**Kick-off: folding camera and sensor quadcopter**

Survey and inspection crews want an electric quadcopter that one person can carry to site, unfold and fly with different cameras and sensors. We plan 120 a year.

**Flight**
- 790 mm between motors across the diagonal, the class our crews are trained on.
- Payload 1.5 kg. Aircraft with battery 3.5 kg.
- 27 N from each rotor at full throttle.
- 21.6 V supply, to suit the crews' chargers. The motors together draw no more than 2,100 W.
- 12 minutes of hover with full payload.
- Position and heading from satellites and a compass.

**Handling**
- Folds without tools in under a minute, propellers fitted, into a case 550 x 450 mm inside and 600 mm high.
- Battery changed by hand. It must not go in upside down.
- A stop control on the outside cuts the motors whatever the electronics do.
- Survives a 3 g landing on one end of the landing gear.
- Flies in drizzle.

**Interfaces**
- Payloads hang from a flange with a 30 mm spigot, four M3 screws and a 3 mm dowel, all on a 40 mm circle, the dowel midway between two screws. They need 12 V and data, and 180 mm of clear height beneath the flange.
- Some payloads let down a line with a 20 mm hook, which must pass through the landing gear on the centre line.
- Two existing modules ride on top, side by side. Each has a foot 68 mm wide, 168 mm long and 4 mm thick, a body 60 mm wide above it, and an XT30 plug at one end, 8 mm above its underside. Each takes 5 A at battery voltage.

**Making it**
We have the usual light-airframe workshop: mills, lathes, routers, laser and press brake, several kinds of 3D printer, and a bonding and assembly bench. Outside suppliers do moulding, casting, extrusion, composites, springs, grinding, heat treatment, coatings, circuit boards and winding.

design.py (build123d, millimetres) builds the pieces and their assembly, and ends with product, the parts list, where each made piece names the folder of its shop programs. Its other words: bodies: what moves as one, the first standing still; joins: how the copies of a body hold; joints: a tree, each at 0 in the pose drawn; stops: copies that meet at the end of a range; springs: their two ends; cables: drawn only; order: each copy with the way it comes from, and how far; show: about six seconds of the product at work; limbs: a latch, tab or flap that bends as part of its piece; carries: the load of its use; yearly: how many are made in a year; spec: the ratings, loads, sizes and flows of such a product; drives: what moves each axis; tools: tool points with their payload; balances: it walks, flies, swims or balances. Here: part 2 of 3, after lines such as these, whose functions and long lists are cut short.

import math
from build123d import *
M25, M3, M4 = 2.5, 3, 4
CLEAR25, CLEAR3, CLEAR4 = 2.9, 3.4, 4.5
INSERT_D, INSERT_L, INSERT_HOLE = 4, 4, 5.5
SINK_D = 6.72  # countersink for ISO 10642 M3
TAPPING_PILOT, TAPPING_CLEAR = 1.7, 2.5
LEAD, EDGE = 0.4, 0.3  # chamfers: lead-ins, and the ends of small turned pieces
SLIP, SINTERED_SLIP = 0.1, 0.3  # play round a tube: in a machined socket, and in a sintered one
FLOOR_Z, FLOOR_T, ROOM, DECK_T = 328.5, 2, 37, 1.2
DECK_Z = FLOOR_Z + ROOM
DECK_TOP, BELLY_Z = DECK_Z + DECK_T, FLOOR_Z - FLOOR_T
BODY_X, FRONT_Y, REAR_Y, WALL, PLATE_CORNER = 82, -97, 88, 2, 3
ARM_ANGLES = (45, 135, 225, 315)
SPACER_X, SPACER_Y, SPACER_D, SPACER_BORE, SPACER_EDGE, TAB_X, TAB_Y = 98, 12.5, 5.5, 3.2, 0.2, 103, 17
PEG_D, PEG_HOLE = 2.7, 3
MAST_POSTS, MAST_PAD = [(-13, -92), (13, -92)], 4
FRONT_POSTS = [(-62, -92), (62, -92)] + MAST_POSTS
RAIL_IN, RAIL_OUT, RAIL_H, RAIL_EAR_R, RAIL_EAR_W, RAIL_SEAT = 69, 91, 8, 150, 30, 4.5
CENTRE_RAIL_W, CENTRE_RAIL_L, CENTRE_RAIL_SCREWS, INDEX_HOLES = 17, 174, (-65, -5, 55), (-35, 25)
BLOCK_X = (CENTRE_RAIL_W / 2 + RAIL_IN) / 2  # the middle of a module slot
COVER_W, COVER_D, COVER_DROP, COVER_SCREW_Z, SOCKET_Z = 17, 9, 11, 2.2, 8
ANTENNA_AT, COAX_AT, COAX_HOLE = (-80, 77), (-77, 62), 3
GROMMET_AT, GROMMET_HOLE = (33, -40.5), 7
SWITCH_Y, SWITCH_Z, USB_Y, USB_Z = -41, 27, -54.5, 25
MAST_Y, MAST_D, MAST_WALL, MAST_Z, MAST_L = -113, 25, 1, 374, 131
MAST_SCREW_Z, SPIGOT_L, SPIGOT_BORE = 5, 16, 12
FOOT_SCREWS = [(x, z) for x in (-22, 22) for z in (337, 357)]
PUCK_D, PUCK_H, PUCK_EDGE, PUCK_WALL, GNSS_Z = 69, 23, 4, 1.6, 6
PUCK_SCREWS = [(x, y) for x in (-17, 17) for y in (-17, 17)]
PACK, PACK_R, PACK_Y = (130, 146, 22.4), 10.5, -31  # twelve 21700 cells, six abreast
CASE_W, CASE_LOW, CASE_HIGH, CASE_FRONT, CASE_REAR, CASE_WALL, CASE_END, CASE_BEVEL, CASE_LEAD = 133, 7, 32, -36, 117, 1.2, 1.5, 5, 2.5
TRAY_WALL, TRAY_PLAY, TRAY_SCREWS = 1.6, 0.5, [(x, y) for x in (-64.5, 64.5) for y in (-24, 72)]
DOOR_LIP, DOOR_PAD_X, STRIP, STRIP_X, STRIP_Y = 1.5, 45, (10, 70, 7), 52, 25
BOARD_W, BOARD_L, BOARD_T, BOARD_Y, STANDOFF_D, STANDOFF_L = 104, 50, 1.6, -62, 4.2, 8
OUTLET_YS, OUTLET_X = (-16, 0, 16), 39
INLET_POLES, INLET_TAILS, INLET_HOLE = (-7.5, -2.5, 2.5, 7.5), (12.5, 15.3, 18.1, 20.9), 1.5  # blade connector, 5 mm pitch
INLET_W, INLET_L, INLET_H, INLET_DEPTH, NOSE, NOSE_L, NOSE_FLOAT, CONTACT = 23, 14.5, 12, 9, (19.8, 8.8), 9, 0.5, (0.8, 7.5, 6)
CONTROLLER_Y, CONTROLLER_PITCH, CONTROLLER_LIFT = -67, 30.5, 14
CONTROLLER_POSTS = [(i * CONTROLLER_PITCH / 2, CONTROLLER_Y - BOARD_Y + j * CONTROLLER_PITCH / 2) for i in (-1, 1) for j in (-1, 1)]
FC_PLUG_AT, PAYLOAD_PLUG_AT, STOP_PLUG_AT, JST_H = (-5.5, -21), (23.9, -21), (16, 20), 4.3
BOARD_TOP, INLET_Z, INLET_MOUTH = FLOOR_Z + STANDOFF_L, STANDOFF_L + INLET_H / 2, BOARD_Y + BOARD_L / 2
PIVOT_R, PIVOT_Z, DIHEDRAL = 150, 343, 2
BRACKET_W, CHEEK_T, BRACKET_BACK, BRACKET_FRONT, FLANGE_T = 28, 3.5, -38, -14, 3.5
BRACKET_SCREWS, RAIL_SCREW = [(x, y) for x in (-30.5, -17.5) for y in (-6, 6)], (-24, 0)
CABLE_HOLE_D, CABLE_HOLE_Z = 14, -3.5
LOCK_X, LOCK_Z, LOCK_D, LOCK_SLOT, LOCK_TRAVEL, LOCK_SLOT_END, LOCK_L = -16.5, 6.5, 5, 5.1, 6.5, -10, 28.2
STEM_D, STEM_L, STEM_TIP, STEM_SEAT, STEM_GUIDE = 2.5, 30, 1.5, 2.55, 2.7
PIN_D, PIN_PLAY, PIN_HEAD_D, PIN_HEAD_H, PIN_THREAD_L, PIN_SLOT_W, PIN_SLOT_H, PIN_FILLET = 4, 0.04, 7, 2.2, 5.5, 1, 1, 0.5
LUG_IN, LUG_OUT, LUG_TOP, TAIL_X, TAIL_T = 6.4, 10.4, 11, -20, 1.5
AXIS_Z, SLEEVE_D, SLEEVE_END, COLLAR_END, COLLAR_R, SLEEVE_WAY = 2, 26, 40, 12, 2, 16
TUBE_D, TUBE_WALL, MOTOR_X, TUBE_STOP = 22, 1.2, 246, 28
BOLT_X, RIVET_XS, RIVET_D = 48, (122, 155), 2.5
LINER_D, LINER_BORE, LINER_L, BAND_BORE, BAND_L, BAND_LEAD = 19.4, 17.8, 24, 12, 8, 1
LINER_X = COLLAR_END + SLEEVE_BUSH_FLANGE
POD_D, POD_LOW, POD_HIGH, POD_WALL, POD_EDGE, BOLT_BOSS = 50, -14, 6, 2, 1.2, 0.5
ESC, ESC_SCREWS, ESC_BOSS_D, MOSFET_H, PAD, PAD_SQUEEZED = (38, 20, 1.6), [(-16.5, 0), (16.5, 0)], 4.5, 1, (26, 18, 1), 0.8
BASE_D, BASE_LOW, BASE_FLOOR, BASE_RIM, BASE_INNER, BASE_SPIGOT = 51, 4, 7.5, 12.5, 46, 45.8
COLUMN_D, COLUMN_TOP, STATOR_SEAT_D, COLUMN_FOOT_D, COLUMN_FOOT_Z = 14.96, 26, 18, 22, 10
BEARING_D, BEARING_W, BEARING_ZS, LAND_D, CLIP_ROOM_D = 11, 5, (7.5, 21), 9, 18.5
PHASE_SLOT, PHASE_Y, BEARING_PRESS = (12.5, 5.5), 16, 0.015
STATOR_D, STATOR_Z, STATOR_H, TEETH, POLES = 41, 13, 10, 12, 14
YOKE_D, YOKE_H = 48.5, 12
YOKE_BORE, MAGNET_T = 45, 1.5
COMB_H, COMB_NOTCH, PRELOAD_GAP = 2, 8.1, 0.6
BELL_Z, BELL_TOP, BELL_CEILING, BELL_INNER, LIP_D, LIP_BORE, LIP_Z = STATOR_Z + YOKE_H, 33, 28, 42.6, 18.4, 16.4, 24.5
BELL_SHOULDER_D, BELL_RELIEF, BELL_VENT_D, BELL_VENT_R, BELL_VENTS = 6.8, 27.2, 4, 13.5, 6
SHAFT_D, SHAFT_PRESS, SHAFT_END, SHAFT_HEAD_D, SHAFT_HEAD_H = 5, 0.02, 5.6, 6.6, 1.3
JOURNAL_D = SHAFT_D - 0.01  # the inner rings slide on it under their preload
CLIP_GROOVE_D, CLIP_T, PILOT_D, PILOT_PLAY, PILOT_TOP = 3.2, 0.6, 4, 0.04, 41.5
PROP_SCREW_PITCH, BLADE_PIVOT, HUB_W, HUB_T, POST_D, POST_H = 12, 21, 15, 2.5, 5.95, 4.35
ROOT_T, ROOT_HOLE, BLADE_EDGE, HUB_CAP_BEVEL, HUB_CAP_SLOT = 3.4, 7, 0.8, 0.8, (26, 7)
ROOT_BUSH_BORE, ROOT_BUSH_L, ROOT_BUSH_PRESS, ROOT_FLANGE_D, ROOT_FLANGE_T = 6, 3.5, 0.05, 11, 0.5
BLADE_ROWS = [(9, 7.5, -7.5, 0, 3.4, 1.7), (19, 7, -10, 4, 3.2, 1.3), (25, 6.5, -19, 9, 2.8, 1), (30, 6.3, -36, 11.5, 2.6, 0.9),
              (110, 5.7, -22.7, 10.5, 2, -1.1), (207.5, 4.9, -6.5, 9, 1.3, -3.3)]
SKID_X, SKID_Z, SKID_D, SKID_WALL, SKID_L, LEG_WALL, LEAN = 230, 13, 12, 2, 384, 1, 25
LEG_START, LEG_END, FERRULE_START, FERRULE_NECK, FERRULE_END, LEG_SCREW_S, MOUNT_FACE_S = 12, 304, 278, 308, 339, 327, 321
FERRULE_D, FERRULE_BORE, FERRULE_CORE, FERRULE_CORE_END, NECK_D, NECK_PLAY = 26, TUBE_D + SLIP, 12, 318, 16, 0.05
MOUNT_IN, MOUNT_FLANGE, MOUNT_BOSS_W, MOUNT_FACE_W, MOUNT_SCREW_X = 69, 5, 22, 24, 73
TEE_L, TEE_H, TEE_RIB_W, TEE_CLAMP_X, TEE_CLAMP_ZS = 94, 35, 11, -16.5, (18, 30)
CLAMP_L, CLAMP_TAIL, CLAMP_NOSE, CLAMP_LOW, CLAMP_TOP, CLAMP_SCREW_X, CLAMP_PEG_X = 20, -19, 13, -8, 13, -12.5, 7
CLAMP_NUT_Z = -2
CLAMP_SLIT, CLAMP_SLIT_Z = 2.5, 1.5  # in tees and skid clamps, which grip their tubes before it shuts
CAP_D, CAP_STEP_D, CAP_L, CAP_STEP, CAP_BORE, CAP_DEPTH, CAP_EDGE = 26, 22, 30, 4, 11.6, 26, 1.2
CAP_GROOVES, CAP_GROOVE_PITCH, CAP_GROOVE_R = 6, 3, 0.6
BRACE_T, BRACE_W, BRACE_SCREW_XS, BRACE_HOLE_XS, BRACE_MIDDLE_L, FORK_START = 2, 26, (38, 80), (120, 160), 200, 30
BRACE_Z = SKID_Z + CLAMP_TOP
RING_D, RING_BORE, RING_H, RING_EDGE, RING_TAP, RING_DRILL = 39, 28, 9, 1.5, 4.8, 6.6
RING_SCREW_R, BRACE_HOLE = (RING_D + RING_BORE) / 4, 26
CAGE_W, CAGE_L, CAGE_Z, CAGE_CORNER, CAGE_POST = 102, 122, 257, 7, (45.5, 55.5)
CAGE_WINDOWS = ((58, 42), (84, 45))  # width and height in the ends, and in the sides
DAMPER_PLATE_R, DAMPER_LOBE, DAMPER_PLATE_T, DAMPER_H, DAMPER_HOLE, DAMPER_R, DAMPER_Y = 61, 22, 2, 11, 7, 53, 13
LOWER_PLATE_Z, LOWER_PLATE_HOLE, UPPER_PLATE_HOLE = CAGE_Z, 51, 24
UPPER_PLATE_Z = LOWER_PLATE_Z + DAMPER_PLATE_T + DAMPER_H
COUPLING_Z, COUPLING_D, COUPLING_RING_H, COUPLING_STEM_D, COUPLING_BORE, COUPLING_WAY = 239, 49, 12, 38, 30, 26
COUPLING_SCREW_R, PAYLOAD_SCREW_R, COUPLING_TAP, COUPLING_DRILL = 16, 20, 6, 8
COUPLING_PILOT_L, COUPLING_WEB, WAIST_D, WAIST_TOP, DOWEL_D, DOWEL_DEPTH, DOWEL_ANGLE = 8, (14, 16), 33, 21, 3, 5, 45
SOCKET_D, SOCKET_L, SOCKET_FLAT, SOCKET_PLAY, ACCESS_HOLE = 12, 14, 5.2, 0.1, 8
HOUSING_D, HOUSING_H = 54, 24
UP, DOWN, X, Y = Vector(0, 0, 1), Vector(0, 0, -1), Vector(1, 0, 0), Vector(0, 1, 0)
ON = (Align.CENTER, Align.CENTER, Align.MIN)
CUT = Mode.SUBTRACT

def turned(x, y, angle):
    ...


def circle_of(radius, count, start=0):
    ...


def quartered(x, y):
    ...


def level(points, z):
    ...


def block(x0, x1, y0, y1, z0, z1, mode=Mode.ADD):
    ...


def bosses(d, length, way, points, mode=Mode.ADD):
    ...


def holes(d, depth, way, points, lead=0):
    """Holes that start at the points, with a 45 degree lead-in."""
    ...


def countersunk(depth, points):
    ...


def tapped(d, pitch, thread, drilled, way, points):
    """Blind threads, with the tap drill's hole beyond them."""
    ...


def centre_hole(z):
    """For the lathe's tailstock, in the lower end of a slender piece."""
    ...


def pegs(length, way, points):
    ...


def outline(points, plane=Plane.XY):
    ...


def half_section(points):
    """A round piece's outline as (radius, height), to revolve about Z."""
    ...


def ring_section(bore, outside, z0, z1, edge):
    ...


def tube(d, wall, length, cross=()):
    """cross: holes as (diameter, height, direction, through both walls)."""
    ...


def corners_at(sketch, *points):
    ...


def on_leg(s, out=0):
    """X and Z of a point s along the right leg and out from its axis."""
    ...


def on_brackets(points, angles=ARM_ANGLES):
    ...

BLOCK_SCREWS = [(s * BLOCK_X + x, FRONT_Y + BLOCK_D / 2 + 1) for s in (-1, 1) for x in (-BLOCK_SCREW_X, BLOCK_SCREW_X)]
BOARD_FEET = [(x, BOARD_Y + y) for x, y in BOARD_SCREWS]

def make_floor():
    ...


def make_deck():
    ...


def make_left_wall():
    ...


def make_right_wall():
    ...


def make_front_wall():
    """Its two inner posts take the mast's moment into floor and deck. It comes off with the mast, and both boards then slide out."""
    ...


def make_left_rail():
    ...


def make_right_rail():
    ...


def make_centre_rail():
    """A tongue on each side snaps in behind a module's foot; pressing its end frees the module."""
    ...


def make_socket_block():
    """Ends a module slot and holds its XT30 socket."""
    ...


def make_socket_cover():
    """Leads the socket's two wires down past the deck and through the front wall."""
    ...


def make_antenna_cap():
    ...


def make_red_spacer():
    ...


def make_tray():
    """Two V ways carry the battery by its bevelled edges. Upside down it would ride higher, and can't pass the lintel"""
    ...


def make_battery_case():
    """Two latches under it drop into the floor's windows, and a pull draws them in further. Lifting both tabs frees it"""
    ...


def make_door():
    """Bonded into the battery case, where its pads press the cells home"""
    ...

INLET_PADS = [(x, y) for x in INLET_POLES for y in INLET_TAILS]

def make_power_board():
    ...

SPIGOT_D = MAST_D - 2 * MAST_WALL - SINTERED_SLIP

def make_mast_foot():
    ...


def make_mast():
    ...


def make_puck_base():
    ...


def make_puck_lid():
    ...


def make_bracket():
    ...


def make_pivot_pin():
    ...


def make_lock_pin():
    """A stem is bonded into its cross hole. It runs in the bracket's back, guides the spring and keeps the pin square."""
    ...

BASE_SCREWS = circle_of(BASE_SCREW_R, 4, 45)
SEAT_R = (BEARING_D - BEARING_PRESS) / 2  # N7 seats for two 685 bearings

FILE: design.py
BASE_SECTION = [
    (CLIP_ROOM_D / 2, BASE_LOW), (BASE_SPIGOT / 2 - LEAD, BASE_LOW), (BASE_SPIGOT / 2, BASE_LOW + LEAD), (BASE_SPIGOT / 2, POD_HIGH), (BASE_D / 2, POD_HIGH),
    (BASE_D / 2, BASE_RIM - 1), (BASE_D / 2 - 1, BASE_RIM), (BASE_INNER / 2, BASE_RIM), (BASE_INNER / 2, BASE_FLOOR), (COLUMN_FOOT_D / 2, BASE_FLOOR),
    (COLUMN_FOOT_D / 2, COLUMN_FOOT_Z), (STATOR_SEAT_D / 2, COLUMN_FOOT_Z), (STATOR_SEAT_D / 2, STATOR_Z), (COLUMN_D / 2, STATOR_Z), (COLUMN_D / 2, COLUMN_TOP - LEAD),
    (COLUMN_D / 2 - LEAD, COLUMN_TOP), (SEAT_R + EDGE, COLUMN_TOP), (SEAT_R, COLUMN_TOP - EDGE), (SEAT_R, BEARING_ZS[1]), (LAND_D / 2, BEARING_ZS[1]),
    (LAND_D / 2, BEARING_ZS[0] + BEARING_W), (SEAT_R, BEARING_ZS[0] + BEARING_W), (SEAT_R, BEARING_ZS[0] + EDGE), (SEAT_R + EDGE, BEARING_ZS[0]), (CLIP_ROOM_D / 2, BEARING_ZS[0])]


def make_motor_base():
    with BuildPart() as part:
        revolve(half_section(BASE_SECTION))
        holes(M3, BASE_FLOOR - BASE_LOW, UP, level(BASE_SCREWS, BASE_LOW))
        with BuildSketch(Plane.XY.offset(BASE_LOW)):
            with Locations((0, PHASE_Y)):
                SlotOverall(*PHASE_SLOT)
        extrude(amount=BASE_FLOOR - BASE_LOW, mode=CUT)
    return part.part


def make_yoke():
    with BuildPart() as part:
        revolve(half_section(ring_section(YOKE_BORE, YOKE_D, STATOR_Z, BELL_Z, EDGE)))
    return part.part


BELL_SPIGOT_R, MAGNET_TOP, SHAFT_HEAD_Z, CLIP_Z = YOKE_BORE / 2 - 0.02, STATOR_Z + STATOR_H, BELL_TOP - SHAFT_HEAD_H - 0.2, BEARING_ZS[0] - CLIP_T
COMB_Z, BELL_SHOULDER_Z = MAGNET_TOP - COMB_H, COLUMN_TOP + PRELOAD_GAP
BELL_SECTION = [
    (BELL_INNER / 2, COMB_Z), (BELL_SPIGOT_R - EDGE, COMB_Z), (BELL_SPIGOT_R, COMB_Z + EDGE), (BELL_SPIGOT_R, BELL_Z), (YOKE_D / 2, BELL_Z),
    (YOKE_D / 2, 28.5), (YOKE_D / 2 - 1, 29.8), (10, BELL_TOP - 1), (9, BELL_TOP), (SHAFT_HEAD_D / 2 + 0.2, BELL_TOP),
    (SHAFT_HEAD_D / 2 + 0.2, SHAFT_HEAD_Z), (SHAFT_D / 2 + EDGE, SHAFT_HEAD_Z), (SHAFT_D / 2, SHAFT_HEAD_Z - EDGE), (SHAFT_D / 2, BELL_SHOULDER_Z), (BELL_SHOULDER_D / 2, BELL_SHOULDER_Z),
    (BELL_SHOULDER_D / 2, BELL_RELIEF), (LIP_BORE / 2, BELL_RELIEF), (LIP_BORE / 2, LIP_Z), (LIP_D / 2, LIP_Z), (LIP_D / 2, BELL_CEILING), (BELL_INNER / 2, BELL_CEILING)]
PROP_SCREWS = [(-PROP_SCREW_PITCH / 2, 0), (PROP_SCREW_PITCH / 2, 0)]


def make_bell():
    """Its comb spaces the magnets, and its lip keeps rain from the upper bearing. With yoke and shaft it is balanced to G6.3, by putty under the crown."""
    with BuildPart() as part:
        revolve(half_section(BELL_SECTION))
        with BuildSketch(Plane.XY.offset(COMB_Z)):
            with PolarLocations(BELL_INNER / 2, POLES):
                Rectangle(COMB_NOTCH, COMB_NOTCH)
        extrude(amount=COMB_H, mode=CUT)
        holes(M3, BELL_TOP - BELL_RELIEF, DOWN, level(PROP_SCREWS, BELL_TOP))
        holes(BELL_VENT_D, BELL_TOP - BELL_CEILING, DOWN, level(circle_of(BELL_VENT_R, BELL_VENTS), BELL_TOP))
    return part.part


PRESS_R, PILOT_R = (SHAFT_D + SHAFT_PRESS) / 2, (PILOT_D - PILOT_PLAY) / 2
SHAFT_SECTION = [
    (0, SHAFT_END), (JOURNAL_D / 2 - EDGE, SHAFT_END), (JOURNAL_D / 2, SHAFT_END + EDGE), (JOURNAL_D / 2, CLIP_Z), (CLIP_GROOVE_D / 2, CLIP_Z),
    (CLIP_GROOVE_D / 2, CLIP_Z + CLIP_T + 0.05), (JOURNAL_D / 2, CLIP_Z + CLIP_T + 0.05), (JOURNAL_D / 2, COLUMN_TOP + 0.2), (PRESS_R, COLUMN_TOP + 0.5), (PRESS_R, SHAFT_HEAD_Z),
    (SHAFT_HEAD_D / 2, SHAFT_HEAD_Z), (SHAFT_HEAD_D / 2, SHAFT_HEAD_Z + SHAFT_HEAD_H), (PILOT_R, SHAFT_HEAD_Z + SHAFT_HEAD_H), (PILOT_R, PILOT_TOP - LEAD),
    (PILOT_R - LEAD, PILOT_TOP), (0, PILOT_TOP)]


def make_shaft():
    """Its head and the clip below the lower bearing take the thrust; a wave washer under the bell preloads both bearings"""
    with BuildPart() as part:
        revolve(half_section(SHAFT_SECTION))
        centre_hole(SHAFT_END)
    return part.part


# ---------------------------------------------------------------- propeller
BLADE_POSTS = [(-BLADE_PIVOT, 0), (BLADE_PIVOT, 0)]


def make_hub():
    with BuildPart() as part:
        with BuildSketch():
            SlotCenterToCenter(2 * BLADE_PIVOT, HUB_W)
        extrude(amount=HUB_T)
        bosses(POST_D, POST_H, UP, level(BLADE_POSTS, HUB_T))
        chamfer(part.edges().group_by(Axis.Z)[-1], EDGE)
        holes(M3, HUB_T + POST_H, UP, level(BLADE_POSTS, 0))
        holes(PILOT_D, HUB_T, UP, [(0, 0, 0)], EDGE)
        countersunk(HUB_T, level(PROP_SCREWS, HUB_T))
    return part.part


def make_hub_cap():
    with BuildPart() as part:
        with BuildSketch():
            SlotCenterToCenter(2 * BLADE_PIVOT, HUB_W)
        extrude(amount=HUB_T)
        chamfer(part.edges().group_by(Axis.Z)[-1], HUB_CAP_BEVEL)
        with BuildSketch():
            SlotOverall(*HUB_CAP_SLOT)
        extrude(amount=HUB_T, mode=CUT)
        countersunk(HUB_T, level(BLADE_POSTS, HUB_T))
    return part.part


def aerofoil(x, lead, trail, pitch, thick, height):
    """Flat below and cambered above, with a small land at each edge."""
    edge = thick if pitch == 0 else BLADE_EDGE + max(thick - 2.8, 0) * 4
    point = lambda share, rise: ((y := lead + (trail - lead) * share), height + y * math.tan(math.radians(pitch)) + rise)
    with BuildSketch(Plane.YZ.offset(x)) as sketch:
        with BuildLine():
            Polyline(point(1, edge / 2), point(1, -edge / 2), point(0, -edge / 2), point(0, edge / 2))
            Bezier(point(0, edge / 2), point(0.1, edge / 2 + 1.6 * (thick - edge)), point(0.5, edge / 2 + (thick - edge)), point(1, edge / 2))
        make_face()
    return sketch.sketch


def make_left_blade():
    """Turns anticlockwise, seen from above, in a pair matched to 0.01 g."""
    with BuildPart() as part:
        loft([aerofoil(*row) for row in BLADE_ROWS], ruled=True)
        with BuildSketch():
            Circle(HUB_W / 2)
            Rectangle(BLADE_ROWS[0][0], HUB_W, align=(Align.MIN, Align.CENTER))
            Circle(ROOT_HOLE / 2, mode=CUT)
        extrude(amount=ROOT_T)
    return part.part


def make_right_blade():
    with BuildPart() as part:
        mirror(make_left_blade(), Plane.XZ)
    return part.part


# ---------------------------------------------------------------- landing gear
def mount_outline():
    """Seen along the skid, with Z from the floor's underside."""
    face = [on_leg(MOUNT_FACE_S, s * MOUNT_FACE_W / 2) for s in (-1, 1)]
    return [(MOUNT_IN, 0), (MOUNT_IN, -MOUNT_FLANGE), *[(x, z - BELLY_Z) for x, z in face], (TAB_X, -MOUNT_FLANGE), (TAB_X, 0)]


def in_mount(s, y=0):
    x, z = on_leg(s)
    return x, y, z - BELLY_Z


MOUNT_SCREWS = [(x, y) for x in (MOUNT_SCREW_X, SPACER_X) for y in (-SPACER_Y, SPACER_Y)]
LEG_WAY = Vector(-math.sin(math.radians(LEAN)), 0, math.cos(math.radians(LEAN)))


def make_leg_mount():
    with BuildPart() as part:
        extrude(outline(mount_outline(), Plane.XZ), TAB_Y, both=True)
        for s in (-1, 1):
            block(MOUNT_IN, TAB_X + 10, s * MOUNT_BOSS_W / 2, s * TAB_Y, -40, -MOUNT_FLANGE, CUT)
        holes(NECK_D, FERRULE_END - MOUNT_FACE_S, LEG_WAY, [in_mount(MOUNT_FACE_S)], LEAD)
        holes(CLEAR4, MOUNT_BOSS_W / 2, Y, [in_mount(LEG_SCREW_S, -MOUNT_BOSS_W / 2)])
        holes(M3, MOUNT_FLANGE, DOWN, level(MOUNT_SCREWS, 0))
    return part.part


FERRULE_SECTION = [(FERRULE_BORE / 2 + LEAD, FERRULE_START), (FERRULE_D / 2 - LEAD, FERRULE_START), (FERRULE_D / 2, FERRULE_START + LEAD), (FERRULE_D / 2, FERRULE_NECK - 1),
                   (FERRULE_D / 2 - 1, FERRULE_NECK), ((NECK_D - NECK_PLAY) / 2 + 1, FERRULE_NECK), ((NECK_D - NECK_PLAY) / 2, FERRULE_NECK + 1), ((NECK_D - NECK_PLAY) / 2, FERRULE_END - 1),
                   ((NECK_D - NECK_PLAY) / 2 - 1, FERRULE_END), (0, FERRULE_END), (0, FERRULE_CORE_END), (FERRULE_CORE / 2, FERRULE_CORE_END), (FERRULE_CORE / 2, LEG_END),
                   (FERRULE_BORE / 2, LEG_END), (FERRULE_BORE / 2, FERRULE_START + LEAD)]


def make_ferrule():
    with BuildPart() as part:
        revolve(half_section([(r, s - FERRULE_START) for r, s in FERRULE_SECTION]))
        holes(M4, NECK_D, Y, [(0, -NECK_D / 2, LEG_SCREW_S - FERRULE_START)])
    return part.part


def make_leg_tube():
    return tube(TUBE_D, LEG_WALL, LEG_END - LEG_START)


def make_skid_tube():
    return tube(SKID_D, SKID_WALL, SKID_L)


def make_tee():
    """Z runs up the leg and X outward."""
    with BuildPart() as part:
        block(-10, 10, -TEE_L / 2, TEE_L / 2, -8.5, 8.5)
        chamfer(part.edges().filter_by(Axis.Y), 2.5)
        extrude(outline([(2 - TEE_L / 2, 8), (TEE_L / 2 - 2, 8), (17, TEE_H), (-17, TEE_H)], Plane.YZ), 5, both=True)
        with Locations((0, 0, 3)):
            Cone(9, TUBE_D / 2 + 2, 7, align=ON)
        bosses(TUBE_D + 4, TEE_H - 10, UP, [(0, 0, 10)])
        extrude(outline([(0, -8.5), (12, -8.5), (15, -5), (15, TEE_H), (-20.5, TEE_H), (-20.5, 13), (-9, 0)], Plane.XZ), TEE_RIB_W / 2, both=True)
        holes(TUBE_D + SINTERED_SLIP, TEE_H - LEG_START, DOWN, [(0, 0, TEE_H)], 0.6)
        for s in (-1, 1):
            holes(SKID_D + SINTERED_SLIP, TEE_L / 2, -s * Y, [(0, s * TEE_L / 2, 0)], 0.6)
        block(-21, 0, -CLAMP_SLIT / 2, CLAMP_SLIT / 2, LEG_START, TEE_H, CUT)
        holes(CLEAR3, TEE_RIB_W, Y, [(TEE_CLAMP_X, -TEE_RIB_W / 2, z) for z in TEE_CLAMP_ZS])
    return part.part


def make_skid_clamp():
    with BuildPart() as part:
        extrude(outline([(CLAMP_TAIL, CLAMP_TOP), (CLAMP_TAIL, -3), (CLAMP_TAIL + 2, -5), (-7, -5), (-4, CLAMP_LOW), (5, CLAMP_LOW), (CLAMP_NOSE, -2), (CLAMP_NOSE, CLAMP_TOP)], Plane.XZ),
                CLAMP_L / 2, both=True)
        pegs(BRACE_T, UP, [(CLAMP_PEG_X, 0, CLAMP_TOP)])
        for s in (-1, 1):
            holes(SKID_D + SINTERED_SLIP, CLAMP_L / 2, -s * Y, [(0, s * CLAMP_L / 2, 0)], 0.6)
        block(CLAMP_TAIL, 0, -CLAMP_L / 2, CLAMP_L / 2, CLAMP_SLIT_Z, CLAMP_SLIT_Z + CLAMP_SLIT, CUT)
        holes(CLEAR3, CLAMP_TOP - CLAMP_LOW, UP, [(CLAMP_SCREW_X, 0, CLAMP_LOW)])
        with BuildSketch(Plane.XY.offset(CLAMP_LOW)):
            with Locations((CLAMP_SCREW_X, 0)):
                RegularPolygon(2.85, 6, major_radius=False, rotation=90)
        extrude(amount=CLAMP_NUT_Z - CLAMP_LOW, mode=CUT)
    return part.part


def make_skid_cap():
    r, R = CAP_STEP_D / 2, CAP_D / 2
    with BuildPart() as part:
        with BuildSketch(Plane.XZ) as section:
            Polygon((CAP_BORE / 2 + 0.6, 0), (r, 0), (r, CAP_STEP), (R, CAP_STEP), (R, CAP_L - CAP_STEP), (r, CAP_L - CAP_STEP), (r, CAP_L), (0, CAP_L), (0, CAP_DEPTH),
                    (CAP_BORE / 2, CAP_DEPTH), (CAP_BORE / 2, 0.6), align=None)
            fillet(corners_at(section, (r, 0), (R, CAP_STEP), (R, CAP_L - CAP_STEP), (r, CAP_L)), CAP_EDGE)
            with Locations((R, CAP_L / 2)):
                with GridLocations(0, CAP_GROOVE_PITCH, 1, CAP_GROOVES):
                    Circle(CAP_GROOVE_R, mode=CUT)
        revolve()
    return part.part


CLAMP_Y = (TEE_L + CLAMP_L) / 2
FORK_SCREWS = [(x, 0) for x in BRACE_SCREW_XS] + [(SKID_X + CLAMP_SCREW_X, s * CLAMP_Y) for s in (-1, 1)]
FORK_HOLES = FORK_SCREWS + [(x, 0) for x in BRACE_HOLE_XS]
FORK_PEGS = [(SKID_X + CLAMP_PEG_X, s * CLAMP_Y) for s in (-1, 1)]
FORK_SLOTS, FORK_SLOT = [(179, -6), (179, 6)], (20, 3.4)


def fork_outline():
    tip, inner, outer = SKID_X + CLAMP_NOSE, TEE_L / 2 + 0.5, TEE_L / 2 + CLAMP_L
    half = [(FORK_START, BRACE_W / 2), (164, BRACE_W / 2), (166, 35), (201, outer), (tip, outer), (tip, inner), (215, inner), (196, 22)]
    with BuildSketch() as sketch:
        Polygon(*[(x, -y) for x, y in half], *half[::-1], align=None)
        fillet(sketch.vertices(), 2.5)
    return sketch.sketch


def make_brace_fork():
    with BuildPart() as part:
        extrude(fork_outline(), BRACE_T)
        with BuildSketch():
            with Locations(*FORK_SLOTS):
                SlotOverall(*FORK_SLOT)
        extrude(amount=BRACE_T, mode=CUT)
        holes(CLEAR3, BRACE_T, UP, level(FORK_HOLES, 0))
        holes(PEG_HOLE, BRACE_T, UP, level(FORK_PEGS, 0))
    return part.part


BRACE_SCREWS = [(s * x, 0) for s in (-1, 1) for x in BRACE_SCREW_XS]
RING_SCREWS = circle_of(RING_SCREW_R, 4, 45)


def middle_outline():
    half = [(-BRACE_MIDDLE_L / 2, BRACE_W / 2), (-30, BRACE_W / 2), (-16, 29), (16, 29), (30, BRACE_W / 2), (BRACE_MIDDLE_L / 2, BRACE_W / 2)]
    with BuildSketch() as sketch:
        Polygon(*[(x, -y) for x, y in half], *half[::-1], align=None)
        fillet(sketch.vertices(), PLATE_CORNER)
    return sketch.sketch


def make_brace_middle():
    with BuildPart() as part:
        extrude(middle_outline(), BRACE_T)
        holes(BRACE_HOLE, BRACE_T, UP, [(0, 0, 0)])
        holes(CLEAR3, BRACE_T, UP, level(BRACE_SCREWS, 0))
        holes(CLEAR25, BRACE_T, UP, level(RING_SCREWS, 0))
    return part.part


def make_ring():
    """Guides a tether or a winch line below the payload."""
    with BuildPart() as part:
        with BuildSketch(Plane.XZ) as section:
            Polygon((RING_BORE / 2, 0), (RING_D / 2, 0), (RING_D / 2, RING_H), (RING_BORE / 2, RING_H), align=None)
            fillet(section.vertices().group_by(Axis.Y)[-1], RING_EDGE)
        revolve()
        tapped(M25, 0.45, RING_TAP, RING_DRILL, UP, level(RING_SCREWS, 0))
    return part.part


# ---------------------------------------------------------------- payload mount
DAMPERS = [turned(DAMPER_R, s * DAMPER_Y, a) for a in (0, 90, 180, 270) for s in (-1, 1)]
COUPLING_SCREWS, PAYLOAD_SCREWS = circle_of(COUPLING_SCREW_R, 4, 45), circle_of(PAYLOAD_SCREW_R, 4)
COUPLING_H, DOWEL_AT = UPPER_PLATE_Z - COUPLING_Z, turned(PAYLOAD_SCREW_R, 0, DOWEL_ANGLE)
ACCESS_HOLES = BOARD_FEET[:2]  # a driver reaches the power board's rear screws through them


def make_cage():
    height = BELLY_Z - CAGE_Z
    with BuildPart() as part:
        with BuildSketch():
            RectangleRounded(CAGE_W, CAGE_L, CAGE_CORNER)
            RectangleRounded(CAGE_W - 2 * WALL, CAGE_L - 2 * WALL, CAGE_CORNER - WALL, mode=CUT)
        extrude(amount=height)
        for plane, (width, top) in zip((Plane.XZ, Plane.YZ), CAGE_WINDOWS):
            w = width / 2
            extrude(outline([(-w, 0), (w, 0), (w, top - 10), (w - 10, top), (10 - w, top), (-w, top - 10)], plane), CAGE_L, both=True, mode=CUT)
        bosses(8, height - DAMPER_PLATE_T, DOWN, level(quartered(*CAGE_POST), height))
        holes(INSERT_D, 7, DOWN, level(quartered(*CAGE_POST), height))
        holes(INSERT_D, INSERT_HOLE, UP, level(quartered(*CAGE_POST), DAMPER_PLATE_T))
    return part.part


def damper_outline(ears):
    """A lobe reaches through each window of the cage; the lower plate has an ear under each post as well."""
    with BuildSketch() as sketch:
        Polygon(*[turned(DAMPER_PLATE_R, s * DAMPER_LOBE, a) for a in (0, 90, 180, 270) for s in (-1, 1)], align=None)
        if ears:
            RectangleRounded(CAGE_W - 2 * WALL - 0.4, CAGE_L - 2 * WALL - 0.4, CAGE_CORNER - WALL)
        fillet([v for v in sketch.vertices() if min(math.dist((v.X, v.Y), p) for p in quartered(*CAGE_POST)) > 8], PLATE_CORNER)
    return sketch.sketch


def make_lower_plate():
    with BuildPart() as part:
        extrude(damper_outline(True), DAMPER_PLATE_T)
        holes(LOWER_PLATE_HOLE, DAMPER_PLATE_T, UP, [(0, 0, 0)])
        holes(DAMPER_HOLE, DAMPER_PLATE_T, UP, level(DAMPERS, 0))
        holes(ACCESS_HOLE, DAMPER_PLATE_T, UP, level(ACCESS_HOLES, 0))
        holes(CLEAR3, DAMPER_PLATE_T, UP, level(quartered(*CAGE_POST), 0))
    return part.part


def make_upper_plate():
    with BuildPart() as part:
        extrude(damper_outline(False), DAMPER_PLATE_T)
        holes(UPPER_PLATE_HOLE, DAMPER_PLATE_T, UP, [(0, 0, 0)])
        holes(DAMPER_HOLE, DAMPER_PLATE_T, UP, level(DAMPERS, 0))
        holes(ACCESS_HOLE, DAMPER_PLATE_T, UP, level(ACCESS_HOLES, 0))
        holes(CLEAR3, DAMPER_PLATE_T, UP, level(COUPLING_SCREWS, 0))
    return part.part


COUPLING_SECTION = [(COUPLING_BORE / 2 + 0.6, 0), (COUPLING_D / 2 - 1, 0), (COUPLING_D / 2, 1), (COUPLING_D / 2, COUPLING_RING_H - 3), (COUPLING_D / 2 - 3, COUPLING_RING_H),
                    (COUPLING_STEM_D / 2, COUPLING_RING_H), (COUPLING_STEM_D / 2, COUPLING_H - LEAD), (COUPLING_STEM_D / 2 - LEAD, COUPLING_H), (COUPLING_WAY / 2, COUPLING_H),
                    (COUPLING_WAY / 2, COUPLING_WEB[1]), (0, COUPLING_WEB[1]), (0, COUPLING_WEB[0]), (COUPLING_WAY / 2, COUPLING_WEB[0]), (COUPLING_WAY / 2, COUPLING_PILOT_L),
                    (COUPLING_BORE / 2, COUPLING_PILOT_L), (COUPLING_BORE / 2, 0.6)]


def socket_outline(play):
    """The payload socket's barrel, with the flat that sets its poles."""
    with BuildSketch() as sketch:
        Circle((SOCKET_D + play) / 2)
        with Locations((SOCKET_FLAT + play / 2, 0)):
            Rectangle(SOCKET_D, SOCKET_D, align=(Align.MIN, Align.CENTER), mode=CUT)
    return sketch.sketch


def make_coupling():
    """Takes a gimbal on a 30 mm pilot, four M3 and a 3 mm dowel on a 40 mm circle, and holds the socket just inside."""
    with BuildPart() as part:
        revolve(half_section(COUPLING_SECTION))
        revolve(half_section([(WAIST_D / 2, COUPLING_RING_H), (COUPLING_D / 2, COUPLING_RING_H), (COUPLING_D / 2, WAIST_TOP), (WAIST_D / 2, WAIST_TOP)]), mode=CUT)
        extrude(socket_outline(SOCKET_PLAY), COUPLING_H, mode=CUT)
        tapped(M3, 0.5, COUPLING_TAP, COUPLING_DRILL, DOWN, level(COUPLING_SCREWS, COUPLING_H))
        tapped(M3, 0.5, COUPLING_TAP, COUPLING_DRILL, UP, level(PAYLOAD_SCREWS, 0))
        holes(DOWEL_D, DOWEL_DEPTH, UP, level([DOWEL_AT], 0), EDGE)
    return part.part


def make_plug_housing():
    with BuildPart() as part:
        Cylinder(HOUSING_D / 2, HOUSING_H, align=ON)
        fillet(part.edges().sort_by(Axis.Z)[-1], 3)
        holes(HOUSING_D - 3.2, HOUSING_H - 2, UP, [(0, 0, 0)])
        bosses(8.6, HOUSING_H - 1, UP, level(COUPLING_SCREWS, 0))
        holes(CLEAR3, HOUSING_H, UP, level(COUPLING_SCREWS, 0))
        holes(6.2, HOUSING_H - 3, DOWN, level(COUPLING_SCREWS, HOUSING_H))
        holes(6, 2, DOWN, [(0, 0, HOUSING_H)], 0.6)  # for the payload's leads
    return part.part


# ---------------------------------------------------------------- standard parts
def hexagon(across, z):
    with BuildSketch(Plane.XY.offset(z)) as sketch:
        RegularPolygon(across / 2, 6, major_radius=False)
    return sketch.sketch


def screw(d, length, head, key):
    """head: its outline from the shank to the top, as (radius, height)."""
    top, tip = head[-1][1], 0.12 * d
    with BuildPart() as part:
        revolve(half_section([(0, -length), (d / 2 - tip, -length), (d / 2, tip - length), *head, (0, top)]))
        extrude(hexagon(key, top), -0.35 * d, mode=CUT)
    return part.part


def cap_screw(d, length):
    r = {2.5: 2.25, 3: 2.75}[d]
    return screw(d, length, [(d / 2, 0), (r, 0), (r, 0.9 * d), (r - 0.1 * d, d)], d - 0.5)


def button_screw(d, length):
    r, h, key = {2.5: (2.35, 1.4, 1.5), 3: (2.85, 1.65, 2), 4: (3.8, 2.2, 2.5)}[d]
    return screw(d, length, [(d / 2, 0), (r, 0), (r, 0.15 * h), (0.85 * r, 0.55 * h), (0.48 * r, h)], key)


def flat_screw(length):
    return screw(M3, length, [(M3 / 2, (M3 - SINK_D) / 2), (SINK_D / 2, 0)], 2)


def tapping_screw(length):
    with BuildPart() as part:
        revolve(half_section([(0, -length), (0.2, -length), (1.1, 1.76 - length), (1.1, 0), (2.1, 0), (2.1, 1.05), (1.4, 1.83), (0, 1.83)]))
        block(-1.1, 1.1, -0.25, 0.25, 0.9, 1.83, CUT)
        block(-0.25, 0.25, -1.1, 1.1, 0.9, 1.83, CUT)
    return part.part


def make_lock_stem():
    with BuildPart() as part:
        Cylinder(STEM_D / 2, STEM_L, align=ON)
        chamfer(part.edges().filter_by(GeomType.CIRCLE), STEM_D / 10)
    return part.part


def flanged_bush(bore, outside, length, flange_d, flange_t):
    """Its flange lies under z = 0."""
    with BuildPart() as part:
        revolve(half_section([(bore / 2, -flange_t), (flange_d / 2, -flange_t), (flange_d / 2, 0), (outside / 2, 0), (outside / 2, length - flange_t), (bore / 2, length - flange_t)]))
    return part.part


def nut(locking):
    with BuildPart() as part:
        extrude(hexagon(5.5, 0), 2.4)
        if locking:
            with Locations((0, 0, 2.4)):
                Cone(2.6, 2.2, 1.6, align=ON)
        holes(M3, 4, UP, [(0, 0, 0)])
    return part.part


def panel_nut(d, across, height):
    with BuildPart() as part:
        extrude(hexagon(across, 0), height)
        holes(d, height, UP, [(0, 0, 0)])
    return part.part


def washer(bore, outside, z0, z1):
    with BuildPart() as part:
        revolve(half_section([(bore / 2, z0), (outside / 2, z0), (outside / 2, z1), (bore / 2, z1)]))
    return part.part

def make_e_clip():
    with BuildPart() as part:
        with BuildSketch():
            Circle(3.5)
            Circle(CLIP_GROOVE_D / 2, mode=CUT)
            Polygon((0, -1.35), (1.2, -1.35), (4, -2.4), (4, 2.4), (1.2, 1.35), (0, 1.35), align=None, mode=CUT)
        extrude(amount=CLIP_T)
    return part.part


def make_cable_clip():
    """Push-in nylon anchor that keeps the leads from rattling in the tube; its eye and tie are left out"""
    with BuildPart() as part:
        revolve(half_section([(0, -3.6), (0.7, -3.6), (1.6, -TUBE_WALL - 0.2), (RIVET_D / 2, -TUBE_WALL - 0.2), (RIVET_D / 2, 0), (2.2, 0), (2.2, 0.8), (1.2, 1.6), (0, 1.6)]))
    return part.part


def make_stator_core():
    with BuildPart() as part:
        with BuildSketch():
            Circle(STATOR_D / 2)
            Circle(STATOR_D / 2 - 1.3, mode=CUT)
            with PolarLocations(STATOR_D / 2, TEETH, 180 / TEETH):
                Rectangle(4, 2.2, mode=CUT)
            with PolarLocations(14.5, TEETH):
                Rectangle(10.4, 3.2)
            Circle(10)
            Circle(7.5, mode=CUT)
        extrude(amount=STATOR_H)
    return part.part


def make_winding():
    with BuildPart() as part:
        for k in range(TEETH):
            way = Vector(*turned(1, 0, 360 * k / TEETH))
            with BuildSketch(Plane(origin=way * 11.5 + UP * STATOR_H / 2, x_dir=UP.cross(way), z_dir=way)):
                RectangleRounded(5.9, STATOR_H + 5.4, 2.6)
                Rectangle(3.2, STATOR_H, mode=CUT)
            extrude(amount=7.3)
        revolve(half_section([(12, -2), (13.5, -2), (13.5, -0.8), (12, -0.8)]))  # links between the coils
    return part.part


def make_magnet():
    with BuildPart() as part:
        with BuildSketch(Plane.XZ.rotated((0, 0, -10))):
            with Locations((YOKE_BORE / 2 - 0.03 - MAGNET_T / 2, STATOR_H / 2)):
                Rectangle(MAGNET_T, STATOR_H)
        revolve(revolution_arc=20)
    return part.part


def make_speed_controller():
    with BuildPart() as part:
        Box(*ESC, align=ON)
        with Locations((0, 0, -MOSFET_H)):  # six MOSFETs
            with GridLocations(9, 9, 3, 2):
                Box(6, 5, MOSFET_H, align=ON)
        bosses(8, 16, X, [(-8, -ESC[1] / 2 - 5.5, 4)])  # capacitor, on its legs
        block(-2, 2, -ESC[1] / 2 - 3, 1 - ESC[1] / 2, ESC[2], ESC[2] + 0.8)
        block(-11, -6, -6, 6, ESC[2], 7)  # supply and signal leads
        block(9.5, 13.5, -9.5, -1.5, ESC[2], 6.8)  # keyed socket for the phase leads
        block(16, 18.5, 4, 8, ESC[2], ESC[2] + 1.5)  # navigation LED
        holes(CLEAR25, ESC[2], UP, level(ESC_SCREWS, 0))
    return part.part


def slab(length, width, height):
    with BuildPart() as part:
        Box(length, width, height, align=ON)
        chamfer(part.edges().filter_by(Axis.Z), min(length, width) / 10)
    return part.part


def make_battery():
    with BuildPart() as part:
        block(-PACK[0] / 2, PACK[0] / 2, 0, PACK[1], 0, PACK[2])
        fillet(part.edges().filter_by(Axis.Y), PACK_R)
    return part.part


def make_battery_socket():
    """Its nose floats in the case's end wall and finds the plug, so the contacts carry none of the battery's weight. Y counts from the cells."""
    flange, tip = CASE_FRONT + CASE_END - PACK_Y, CASE_FRONT - NOSE_L - PACK_Y
    with BuildPart() as part:
        block(-NOSE[0] / 2, NOSE[0] / 2, tip, flange, -NOSE[1] / 2, NOSE[1] / 2)
        chamfer(part.faces().sort_by(Axis.Y)[0].edges(), 2 * NOSE_FLOAT)
        block(-NOSE[0] / 2 - 3, NOSE[0] / 2 + 3, flange, 0, -NOSE[1] / 2, NOSE[1] / 2)
        for x in INLET_POLES:
            block(x - CONTACT[0] / 2, x + CONTACT[0] / 2, tip, tip + CONTACT[1], -CONTACT[2] / 2, CONTACT[2] / 2, CUT)
    return part.part


def make_flight_controller():
    with BuildPart() as part:
        with BuildSketch():
            RectangleRounded(38, 38, 3)
        extrude(amount=BOARD_T)
        block(-12, 12, -19, 19, BOARD_T, 9)
        block(-19, 19, -11.5, 11.5, BOARD_T, 7)
        block(FC_PLUG_AT[0] - 5, FC_PLUG_AT[0] + 5, 6, 11, -JST_H, 0)
        holes(3.2, BOARD_T, UP, level(quartered(CONTROLLER_PITCH / 2, CONTROLLER_PITCH / 2), 0))
    return part.part


def make_controller_damper():
    with BuildPart() as part:
        Cylinder(3, CONTROLLER_LIFT, align=ON)
        holes(M3, 5.5, UP, [(0, 0, 0)])
        holes(M3, 5.5, DOWN, [(0, 0, CONTROLLER_LIFT)])
    return part.part


def make_gnss_module():
    with BuildPart() as part:
        with BuildSketch():
            RectangleRounded(42, 42, 4)
        extrude(amount=BOARD_T)
        block(-12.5, 12.5, -12.5, 12.5, BOARD_T, BOARD_T + 6)  # ceramic patch
        block(-4, 4, -2, 2, -3, 0)  # JST-GH socket
        holes(TAPPING_CLEAR, BOARD_T, UP, level(PUCK_SCREWS, 0))
    return part.part


def make_antenna():
    with BuildPart() as part:
        Cylinder(2.9, 12, align=ON)
    return part.part


def make_payload_damper():
    t, h = DAMPER_PLATE_T, DAMPER_H
    with BuildPart() as part:
        with BuildSketch(Plane.XZ):
            with BuildLine():
                Polyline((5, 0), (DAMPER_HOLE / 2, 0), (DAMPER_HOLE / 2, -t), (4.5, -t), (4, -t - 1.2), (2, -t - 1.2), (2, h + t + 1.2), (4, h + t + 1.2), (4.5, h + t),
                         (DAMPER_HOLE / 2, h + t), (DAMPER_HOLE / 2, h), (5, h))
                ThreePointArc((5, h), (7, h / 2), (5, 0))
            make_face()
        revolve()
    return part.part


def grommet(bore, hole, plate):
    r, lip = hole / 2, hole / 6
    with BuildPart() as part:
        revolve(half_section([(bore / 2, -lip), (r + 1, -lip), (r + 1, 0), (r, 0), (r, plate), (r + 1, plate), (r + 1, plate + lip), (bore / 2, plate + lip)]))
    return part.part


def make_phase_grommet():
    length, width = PHASE_SLOT
    with BuildPart() as part:
        for z, height, more in ((-0.8, 0.8, 1.4), (0, BASE_FLOOR - BASE_LOW, 0), (BASE_FLOOR - BASE_LOW, 0.8, 1.4)):
            with BuildSketch(Plane.XY.offset(z)):
                SlotOverall(length + more, width + more)
                SlotOverall(length - 2, width - 2, mode=CUT)
            extrude(amount=height)
    return part.part


def make_battery_plug():
    """Y counts from the mouth of its shroud, in which the blades stand back."""
    with BuildPart() as part:
        block(-INLET_W / 2, INLET_W / 2, -INLET_L, 0, -INLET_H / 2, INLET_H / 2)
        with BuildSketch(Plane.XZ):
            Rectangle(NOSE[0] + NOSE_FLOAT, NOSE[1] + NOSE_FLOAT)
        extrude(amount=INLET_DEPTH, mode=CUT)
        bosses(INLET_HOLE - 0.3, BOARD_T + 1, DOWN, [(x, y - BOARD_L / 2, -INLET_H / 2) for x, y in INLET_PADS])  # solder tails
    return part.part


def make_battery_pin():
    with BuildPart() as part:
        block(-CONTACT[0] / 2, CONTACT[0] / 2, 0, CONTACT[1], -CONTACT[2] / 2, CONTACT[2] / 2)
        chamfer(part.edges().filter_by(Axis.X).group_by(Axis.Y)[-1], 1)
    return part.part


def make_payload_socket():
    with BuildPart() as part:
        extrude(socket_outline(0), -SOCKET_L)
        extrude(hexagon(15, 0), 3)
        holes(8, 6, UP, [(0, 0, -SOCKET_L)])
    return part.part


def make_usb_socket():
    with BuildPart() as part:
        revolve(half_section([(0, -12), (6, -12), (6, 0), (7.5, 0), (7.5, 1.2), (6.7, 2), (0, 2)]))
        with BuildSketch(Plane.XY.offset(2)):
            SlotOverall(8.4, 2.6)  # USB-C
        extrude(amount=-6.5, mode=CUT)
    return part.part


def make_safety_button():
    with BuildPart() as part:
        revolve(half_section([(0, -14), (4, -14), (4, 0), (5.5, 0), (5.5, 1), (4.5, 1.8), (2.8, 1.8), (2.8, 3.5), (0, 3.5)]))
        for x in (-2, 2):
            block(x - 0.3, x + 0.3, -1, 1, -19, -14)
    return part.part


# ---------------------------------------------------------------- places
def toward(point, way):
    return Plane(origin=point, z_dir=way).location


def all_toward(points, way, frames=(Location(),)):
    return [frame * toward(p, way) for frame in frames for p in points]


ALONG_X = Rot(0, 90, 0)
HINGES = [Rot(0, 0, a) * Pos(PIVOT_R, 0, PIVOT_Z) for a in ARM_ANGLES]
ARMS = [h * Rot(0, -DIHEDRAL, 0) for h in HINGES]
PODS = [a * Pos(MOTOR_X, 0, AXIS_Z) for a in ARMS]
LINERS = [a * Pos(x, 0, AXIS_Z) * ALONG_X for a in ARMS for x in (LINER_X, MOTOR_X - BOLT_X - BAND_L / 2)]
ROTORS = [p * Rot(0, 0, 90) for p in PODS]
SPIN = (1, -1, 1, -1)  # anticlockwise and clockwise, seen from above
BLADES = [[r * Rot(0, 0, a) * Pos(BLADE_PIVOT, 0, BELL_TOP + HUB_T + ROOT_FLANGE_T) for a in (0, 180)] for r in ROTORS]
SIDES = [Rot(0, 0, 0), Rot(0, 0, 180)]
SKIDS = [s * Pos(SKID_X, 0, SKID_Z) for s in SIDES]
LEGS = [s * Rot(0, -LEAN, 0) for s in SKIDS]
CLAMPS = [s * Pos(0, y, 0) for s in SKIDS for y in (-CLAMP_Y, CLAMP_Y)]
BLOCKS = [Pos(s * BLOCK_X, FRONT_Y, DECK_TOP) for s in (-1, 1)]
MAST, PUCK = Pos(0, MAST_Y, MAST_Z), Pos(0, MAST_Y, MAST_Z + MAST_L)
BOARD, INLET = Pos(0, BOARD_Y, BOARD_TOP - BOARD_T), Pos(0, INLET_MOUTH, FLOOR_Z + INLET_Z)
OUTLETS = [BOARD * Pos(s * (OUTLET_X + 12), y, BOARD_T) for s in (-1, 1) for y in OUTLET_YS]
HOUSING_Z, SOCKET_SEAT = UPPER_PLATE_Z + DAMPER_PLATE_T, COUPLING_Z + COUPLING_WEB[1]
RADIO_AT = (BODY_X - WALL, 22, FLOOR_Z + 26)

if __name__ == "__main__":
    button6, button8, flat8, plain_nut, insert = button_screw(M3, 6), button_screw(M3, 8), flat_screw(8), nut(False), washer(M3, INSERT_D, -INSERT_L, 0)
    copies = lambda piece, places: [place * piece for place in places]
    assembly = Compound(children=[
        Pos(0, 0, BELLY_Z) * make_floor(),  # Floor-1
        Pos(0, 0, DECK_Z) * make_deck(),  # Deck-1
        Pos(0, 0, FLOOR_Z) * make_right_wall(),  # Right wall-1
        Pos(0, 0, FLOOR_Z) * SIDES[1] * make_left_wall(),  # Left wall-1
        Pos(0, 0, FLOOR_Z) * make_front_wall(),  # Front wall-1
        *copies(insert, all_toward(level(FRONT_POSTS, FLOOR_Z), DOWN) + all_toward(level(MAST_POSTS, DECK_Z), UP)),  # Wall insert
        *copies(button6, all_toward(level(FRONT_POSTS, BELLY_Z), DOWN)),  # Wall screw
        *copies(button6, all_toward(level(MAST_POSTS, DECK_TOP), UP)),  # Post screw
        *copies(button_screw(M3, 5), all_toward(level(on_brackets(BRACKET_SCREWS), DECK_TOP), UP)),  # Top screw
        Pos(0, 0, DECK_TOP) * make_right_rail(),  # Right rail-1
        Pos(0, 0, DECK_TOP) * SIDES[1] * make_left_rail(),  # Left rail-1
        *copies(button_screw(M3, 10), all_toward(level(on_brackets([RAIL_SCREW]), DECK_TOP + RAIL_SEAT), UP)),  # Rail screw
        Pos(0, 0, DECK_TOP) * make_centre_rail(),  # Centre rail-1
        *copies(insert, all_toward([(0, y, DECK_TOP) for y in CENTRE_RAIL_SCREWS] + level(BLOCK_SCREWS, DECK_TOP), DOWN)),  # Deck insert
        *copies(button6, all_toward([(0, y, DECK_Z) for y in CENTRE_RAIL_SCREWS] + level(BLOCK_SCREWS, DECK_Z), DOWN)),  # Deck screw
        *copies(make_socket_block(), BLOCKS),  # Socket block
        *copies(slab(10.2, 5.2, 14), [b * Pos(0, 0, SOCKET_Z) * Rot(-90, 0, 0) for b in BLOCKS]),  # Module socket
        *copies(make_socket_cover(), BLOCKS),  # Socket cover
        *copies(tapping_screw(9.5), all_toward([(0, -5, COVER_SCREW_Z)], -Y, BLOCKS)),  # Cover screw
        Pos(*ANTENNA_AT, DECK_TOP + RAIL_H) * make_antenna_cap(),  # Antenna cap-1
        Pos(*ANTENNA_AT, DECK_TOP + RAIL_H + 3) * make_antenna(),  # Antenna-1
        Pos(*COAX_AT, DECK_Z) * grommet(1.4, COAX_HOLE, DECK_T),  # Coax grommet-1
        *copies(make_red_spacer(), all_toward(level(quartered(SPACER_X, SPACER_Y), FLOOR_Z), UP)),  # Red spacer
        *copies(cap_screw(M3, 45), all_toward(level(quartered(SPACER_X, SPACER_Y), DECK_TOP), UP)),  # Spacer screw
        Pos(0, 0, FLOOR_Z) * make_tray(),  # Tray-1
        *copies(insert, all_toward(level(TRAY_SCREWS, FLOOR_Z), DOWN)),  # Tray insert
        *copies(button6, all_toward(level(TRAY_SCREWS, BELLY_Z), DOWN)),  # Tray screw
        *copies(slab(*STRIP), [Pos(s * STRIP_X, STRIP_Y, DECK_Z - STRIP[2]) for s in (-1, 1)]),  # Deck pad
        Pos(0, 0, FLOOR_Z) * make_battery_case(),  # Battery case-1
        Pos(0, PACK_Y, FLOOR_Z + CASE_LOW + CASE_WALL) * make_battery(),  # Battery-1
        Pos(0, PACK_Y, FLOOR_Z + INLET_Z) * make_battery_socket(),  # Battery socket-1
        Pos(0, CASE_REAR, FLOOR_Z) * make_door(),  # Door-1
        *copies(slab(20, 16, 2.6), [Pos(s * DOOR_PAD_X, CASE_REAR, FLOOR_Z + (CASE_LOW + CASE_HIGH) / 2) * Rot(90, 0, 0) for s in (-1, 1)]),  # Door pad
        BOARD * make_power_board(),  # Power board-1
        *copies(washer(M3, STANDOFF_D, 0, STANDOFF_L), all_toward(level(BOARD_FEET, BOARD_TOP), DOWN)),  # Board standoff
        *copies(button6, all_toward(level(BOARD_FEET, BELLY_Z), DOWN)),  # Board screw
        INLET * make_battery_plug(),  # Battery plug-1
        *copies(make_battery_pin(), [INLET * Pos(x, -INLET_DEPTH, 0) for x in INLET_POLES]),  # Battery pin
        *copies(slab(28, 10.2, 5.2), OUTLETS),  # Outlet
        *copies(make_controller_damper(), all_toward(level(CONTROLLER_POSTS, BOARD_T), UP, [BOARD])),  # Controller damper
        *copies(button6, all_toward(level(CONTROLLER_POSTS, 0), DOWN, [BOARD]) + all_toward(level(CONTROLLER_POSTS, 2 * BOARD_T + CONTROLLER_LIFT), UP, [BOARD])),  # Controller screw
        Pos(0, CONTROLLER_Y, BOARD_TOP + CONTROLLER_LIFT) * make_flight_controller(),  # Flight controller-1
        toward((-RADIO_AT[0], *RADIO_AT[1:]), X) * slab(16, 34, 6),  # Telemetry radio-1
        toward(RADIO_AT, -X) * slab(14, 26, 5),  # Receiver-1
        toward((BODY_X, SWITCH_Y, FLOOR_Z + SWITCH_Z), X) * make_safety_button(),  # Safety button-1
        toward((BODY_X - WALL, SWITCH_Y, FLOOR_Z + SWITCH_Z), -X) * panel_nut(8, 10, 2),  # Button nut-1
        toward((BODY_X, USB_Y, FLOOR_Z + USB_Z), X) * make_usb_socket(),  # USB socket-1
        toward((BODY_X - WALL, USB_Y, FLOOR_Z + USB_Z), -X) * panel_nut(12, 15, 3),  # USB nut-1
        Pos(*GROMMET_AT, BELLY_Z) * grommet(4.4, GROMMET_HOLE, FLOOR_T),  # Grommet-1
        MAST * make_mast_foot(),  # Mast foot-1
        *copies(insert, all_toward([(x, FRONT_Y, z) for x, z in FOOT_SCREWS], Y)),  # Foot insert
        *copies(button8, all_toward([(x, FRONT_Y + MAST_PAD, z) for x, z in FOOT_SCREWS], Y)),  # Foot screw
        MAST * make_mast(),  # Mast-1
        *copies(insert, [MAST * toward((0, 0.3 - SPIGOT_D / 2, MAST_SCREW_Z), -Y), PUCK * toward((0, SPIGOT_D / 2 - 0.3, -MAST_SCREW_Z), Y)]),  # Mast insert
        *copies(button6, [MAST * toward((0, -MAST_D / 2, MAST_SCREW_Z), -Y), PUCK * toward((0, MAST_D / 2, -MAST_SCREW_Z), Y)]),  # Mast screw
        PUCK * make_puck_base(),  # Puck base-1
        PUCK * Pos(0, 0, GNSS_Z) * make_gnss_module(),  # GNSS module-1
        PUCK * make_puck_lid(),  # Puck lid-1
        *copies(tapping_screw(9.5), all_toward(level(PUCK_SCREWS, 3.5), DOWN, [PUCK])),  # Puck screw
        Pos(0, 0, CAGE_Z) * make_cage(),  # Cage-1
        *copies(insert, all_toward(level(quartered(*CAGE_POST), BELLY_Z), UP) + all_toward(level(quartered(*CAGE_POST), CAGE_Z + DAMPER_PLATE_T), DOWN)),  # Cage insert
        *copies(button6, all_toward(level(quartered(*CAGE_POST), FLOOR_Z), UP)),  # Cage screw
        Pos(0, 0, LOWER_PLATE_Z) * make_lower_plate(),  # Lower plate-1
        *copies(button6, all_toward(level(quartered(*CAGE_POST), LOWER_PLATE_Z), DOWN)),  # Plate screw
        *copies(make_payload_damper(), all_toward(level(DAMPERS, LOWER_PLATE_Z + DAMPER_PLATE_T), UP)),  # Payload damper
        Pos(0, 0, UPPER_PLATE_Z) * make_upper_plate(),  # Upper plate-1
        Pos(0, 0, COUPLING_Z) * make_coupling(),  # Coupling-1
        Pos(0, 0, HOUSING_Z) * make_plug_housing(),  # Plug housing-1
        *copies(cap_screw(M3, 10), all_toward(level(COUPLING_SCREWS, HOUSING_Z + 3), UP)),  # Coupling screw
        Pos(0, 0, SOCKET_SEAT) * make_payload_socket(),  # Payload socket-1
        toward((0, 0, COUPLING_Z + COUPLING_WEB[0]), DOWN) * panel_nut(SOCKET_D, 15, 3),  # Socket nut-1
        *copies(make_leg_mount(), [s * Pos(0, 0, BELLY_Z) for s in SIDES]),  # Leg mount
        *copies(button6, all_toward(level(quartered(MOUNT_SCREW_X, SPACER_Y), FLOOR_Z), UP)),  # Mount screw
        *copies(make_ferrule(), [leg * Pos(0, 0, FERRULE_START) for leg in LEGS]),  # Ferrule
        *copies(button_screw(M4, 16), all_toward([(0, -MOUNT_BOSS_W / 2, LEG_SCREW_S)], -Y, LEGS)),  # Leg screw
        *copies(make_leg_tube(), [leg * Pos(0, 0, LEG_START) for leg in LEGS]),  # Leg tube
        *copies(make_tee(), LEGS),  # Tee
        *copies(cap_screw(M3, 16), all_toward([(TEE_CLAMP_X, -TEE_RIB_W / 2, z) for z in TEE_CLAMP_ZS], -Y, LEGS)),  # Tee screw
        *copies(nut(True), all_toward([(TEE_CLAMP_X, TEE_RIB_W / 2, z) for z in TEE_CLAMP_ZS], Y, LEGS)),  # Tee nut
        *copies(make_skid_tube(), [leg * Rot(-90, 0, 0) * Pos(0, 0, -SKID_L / 2) for leg in LEGS]),  # Skid tube
        *copies(make_skid_clamp(), CLAMPS),  # Skid clamp
        *copies(button_screw(M3, 20), all_toward([(CLAMP_SCREW_X, 0, CLAMP_TOP + BRACE_T)], UP, CLAMPS)),  # Fork screw
        *copies(plain_nut, [c * Pos(CLAMP_SCREW_X, 0, CLAMP_NUT_Z) * Rot(180, 0, 90) for c in CLAMPS]),  # Fork nut
        *copies(make_skid_cap(), [skid * toward((0, s * (SKID_L / 2 - CAP_DEPTH), 0), s * Y) for skid in SKIDS for s in (-1, 1)]),  # Skid cap
        *copies(make_brace_fork(), [s * Pos(0, 0, BRACE_Z) for s in SIDES]),  # Brace fork
        Pos(0, 0, BRACE_Z - BRACE_T) * make_brace_middle(),  # Brace middle-1
        *copies(button8, all_toward(level(BRACE_SCREWS, BRACE_Z + BRACE_T), UP)),  # Brace screw
        *copies(plain_nut, all_toward(level(BRACE_SCREWS, BRACE_Z - BRACE_T), DOWN)),  # Brace nut
        Pos(0, 0, BRACE_Z) * make_ring(),  # Ring-1
        *copies(button_screw(M25, 6), all_toward(level(RING_SCREWS, BRACE_Z - BRACE_T), DOWN)),  # Ring screw
        *copies(make_bracket(), HINGES),  # Bracket
        *copies(button6, all_toward(level(on_brackets(BRACKET_SCREWS), BELLY_Z), DOWN)),  # Bracket screw
        *copies(flanged_bush(CABLE_HOLE_D - 1.8, CABLE_HOLE_D - SLIP, 4, CABLE_HOLE_D + 2, 1), all_toward([(BRACKET_BACK, 0, CABLE_HOLE_Z)], X, HINGES)),  # Cable bush
        *copies(make_pivot_pin(), all_toward([(0, BRACKET_W / 2, 0)], Y, HINGES)),  # Pivot pin
        *copies(washer(PIN_D, PIN_D + 1, EDGE - LUG_IN, LUG_IN - EDGE), all_toward([(0, 0, 0)], Y, HINGES)),  # Pivot roller
        *copies(nut(True), all_toward([(0, -BRACKET_W / 2, 0)], -Y, HINGES)),  # Pivot nut
        *copies(make_lock_pin(), [h * Pos(LOCK_X, 0, LOCK_Z) * Rot(90, 0, 0) for h in HINGES]),  # Lock pin
        *copies(make_lock_stem(), all_toward([(LOCK_X + STEM_TIP, 0, LOCK_Z)], -X, HINGES)),  # Lock stem
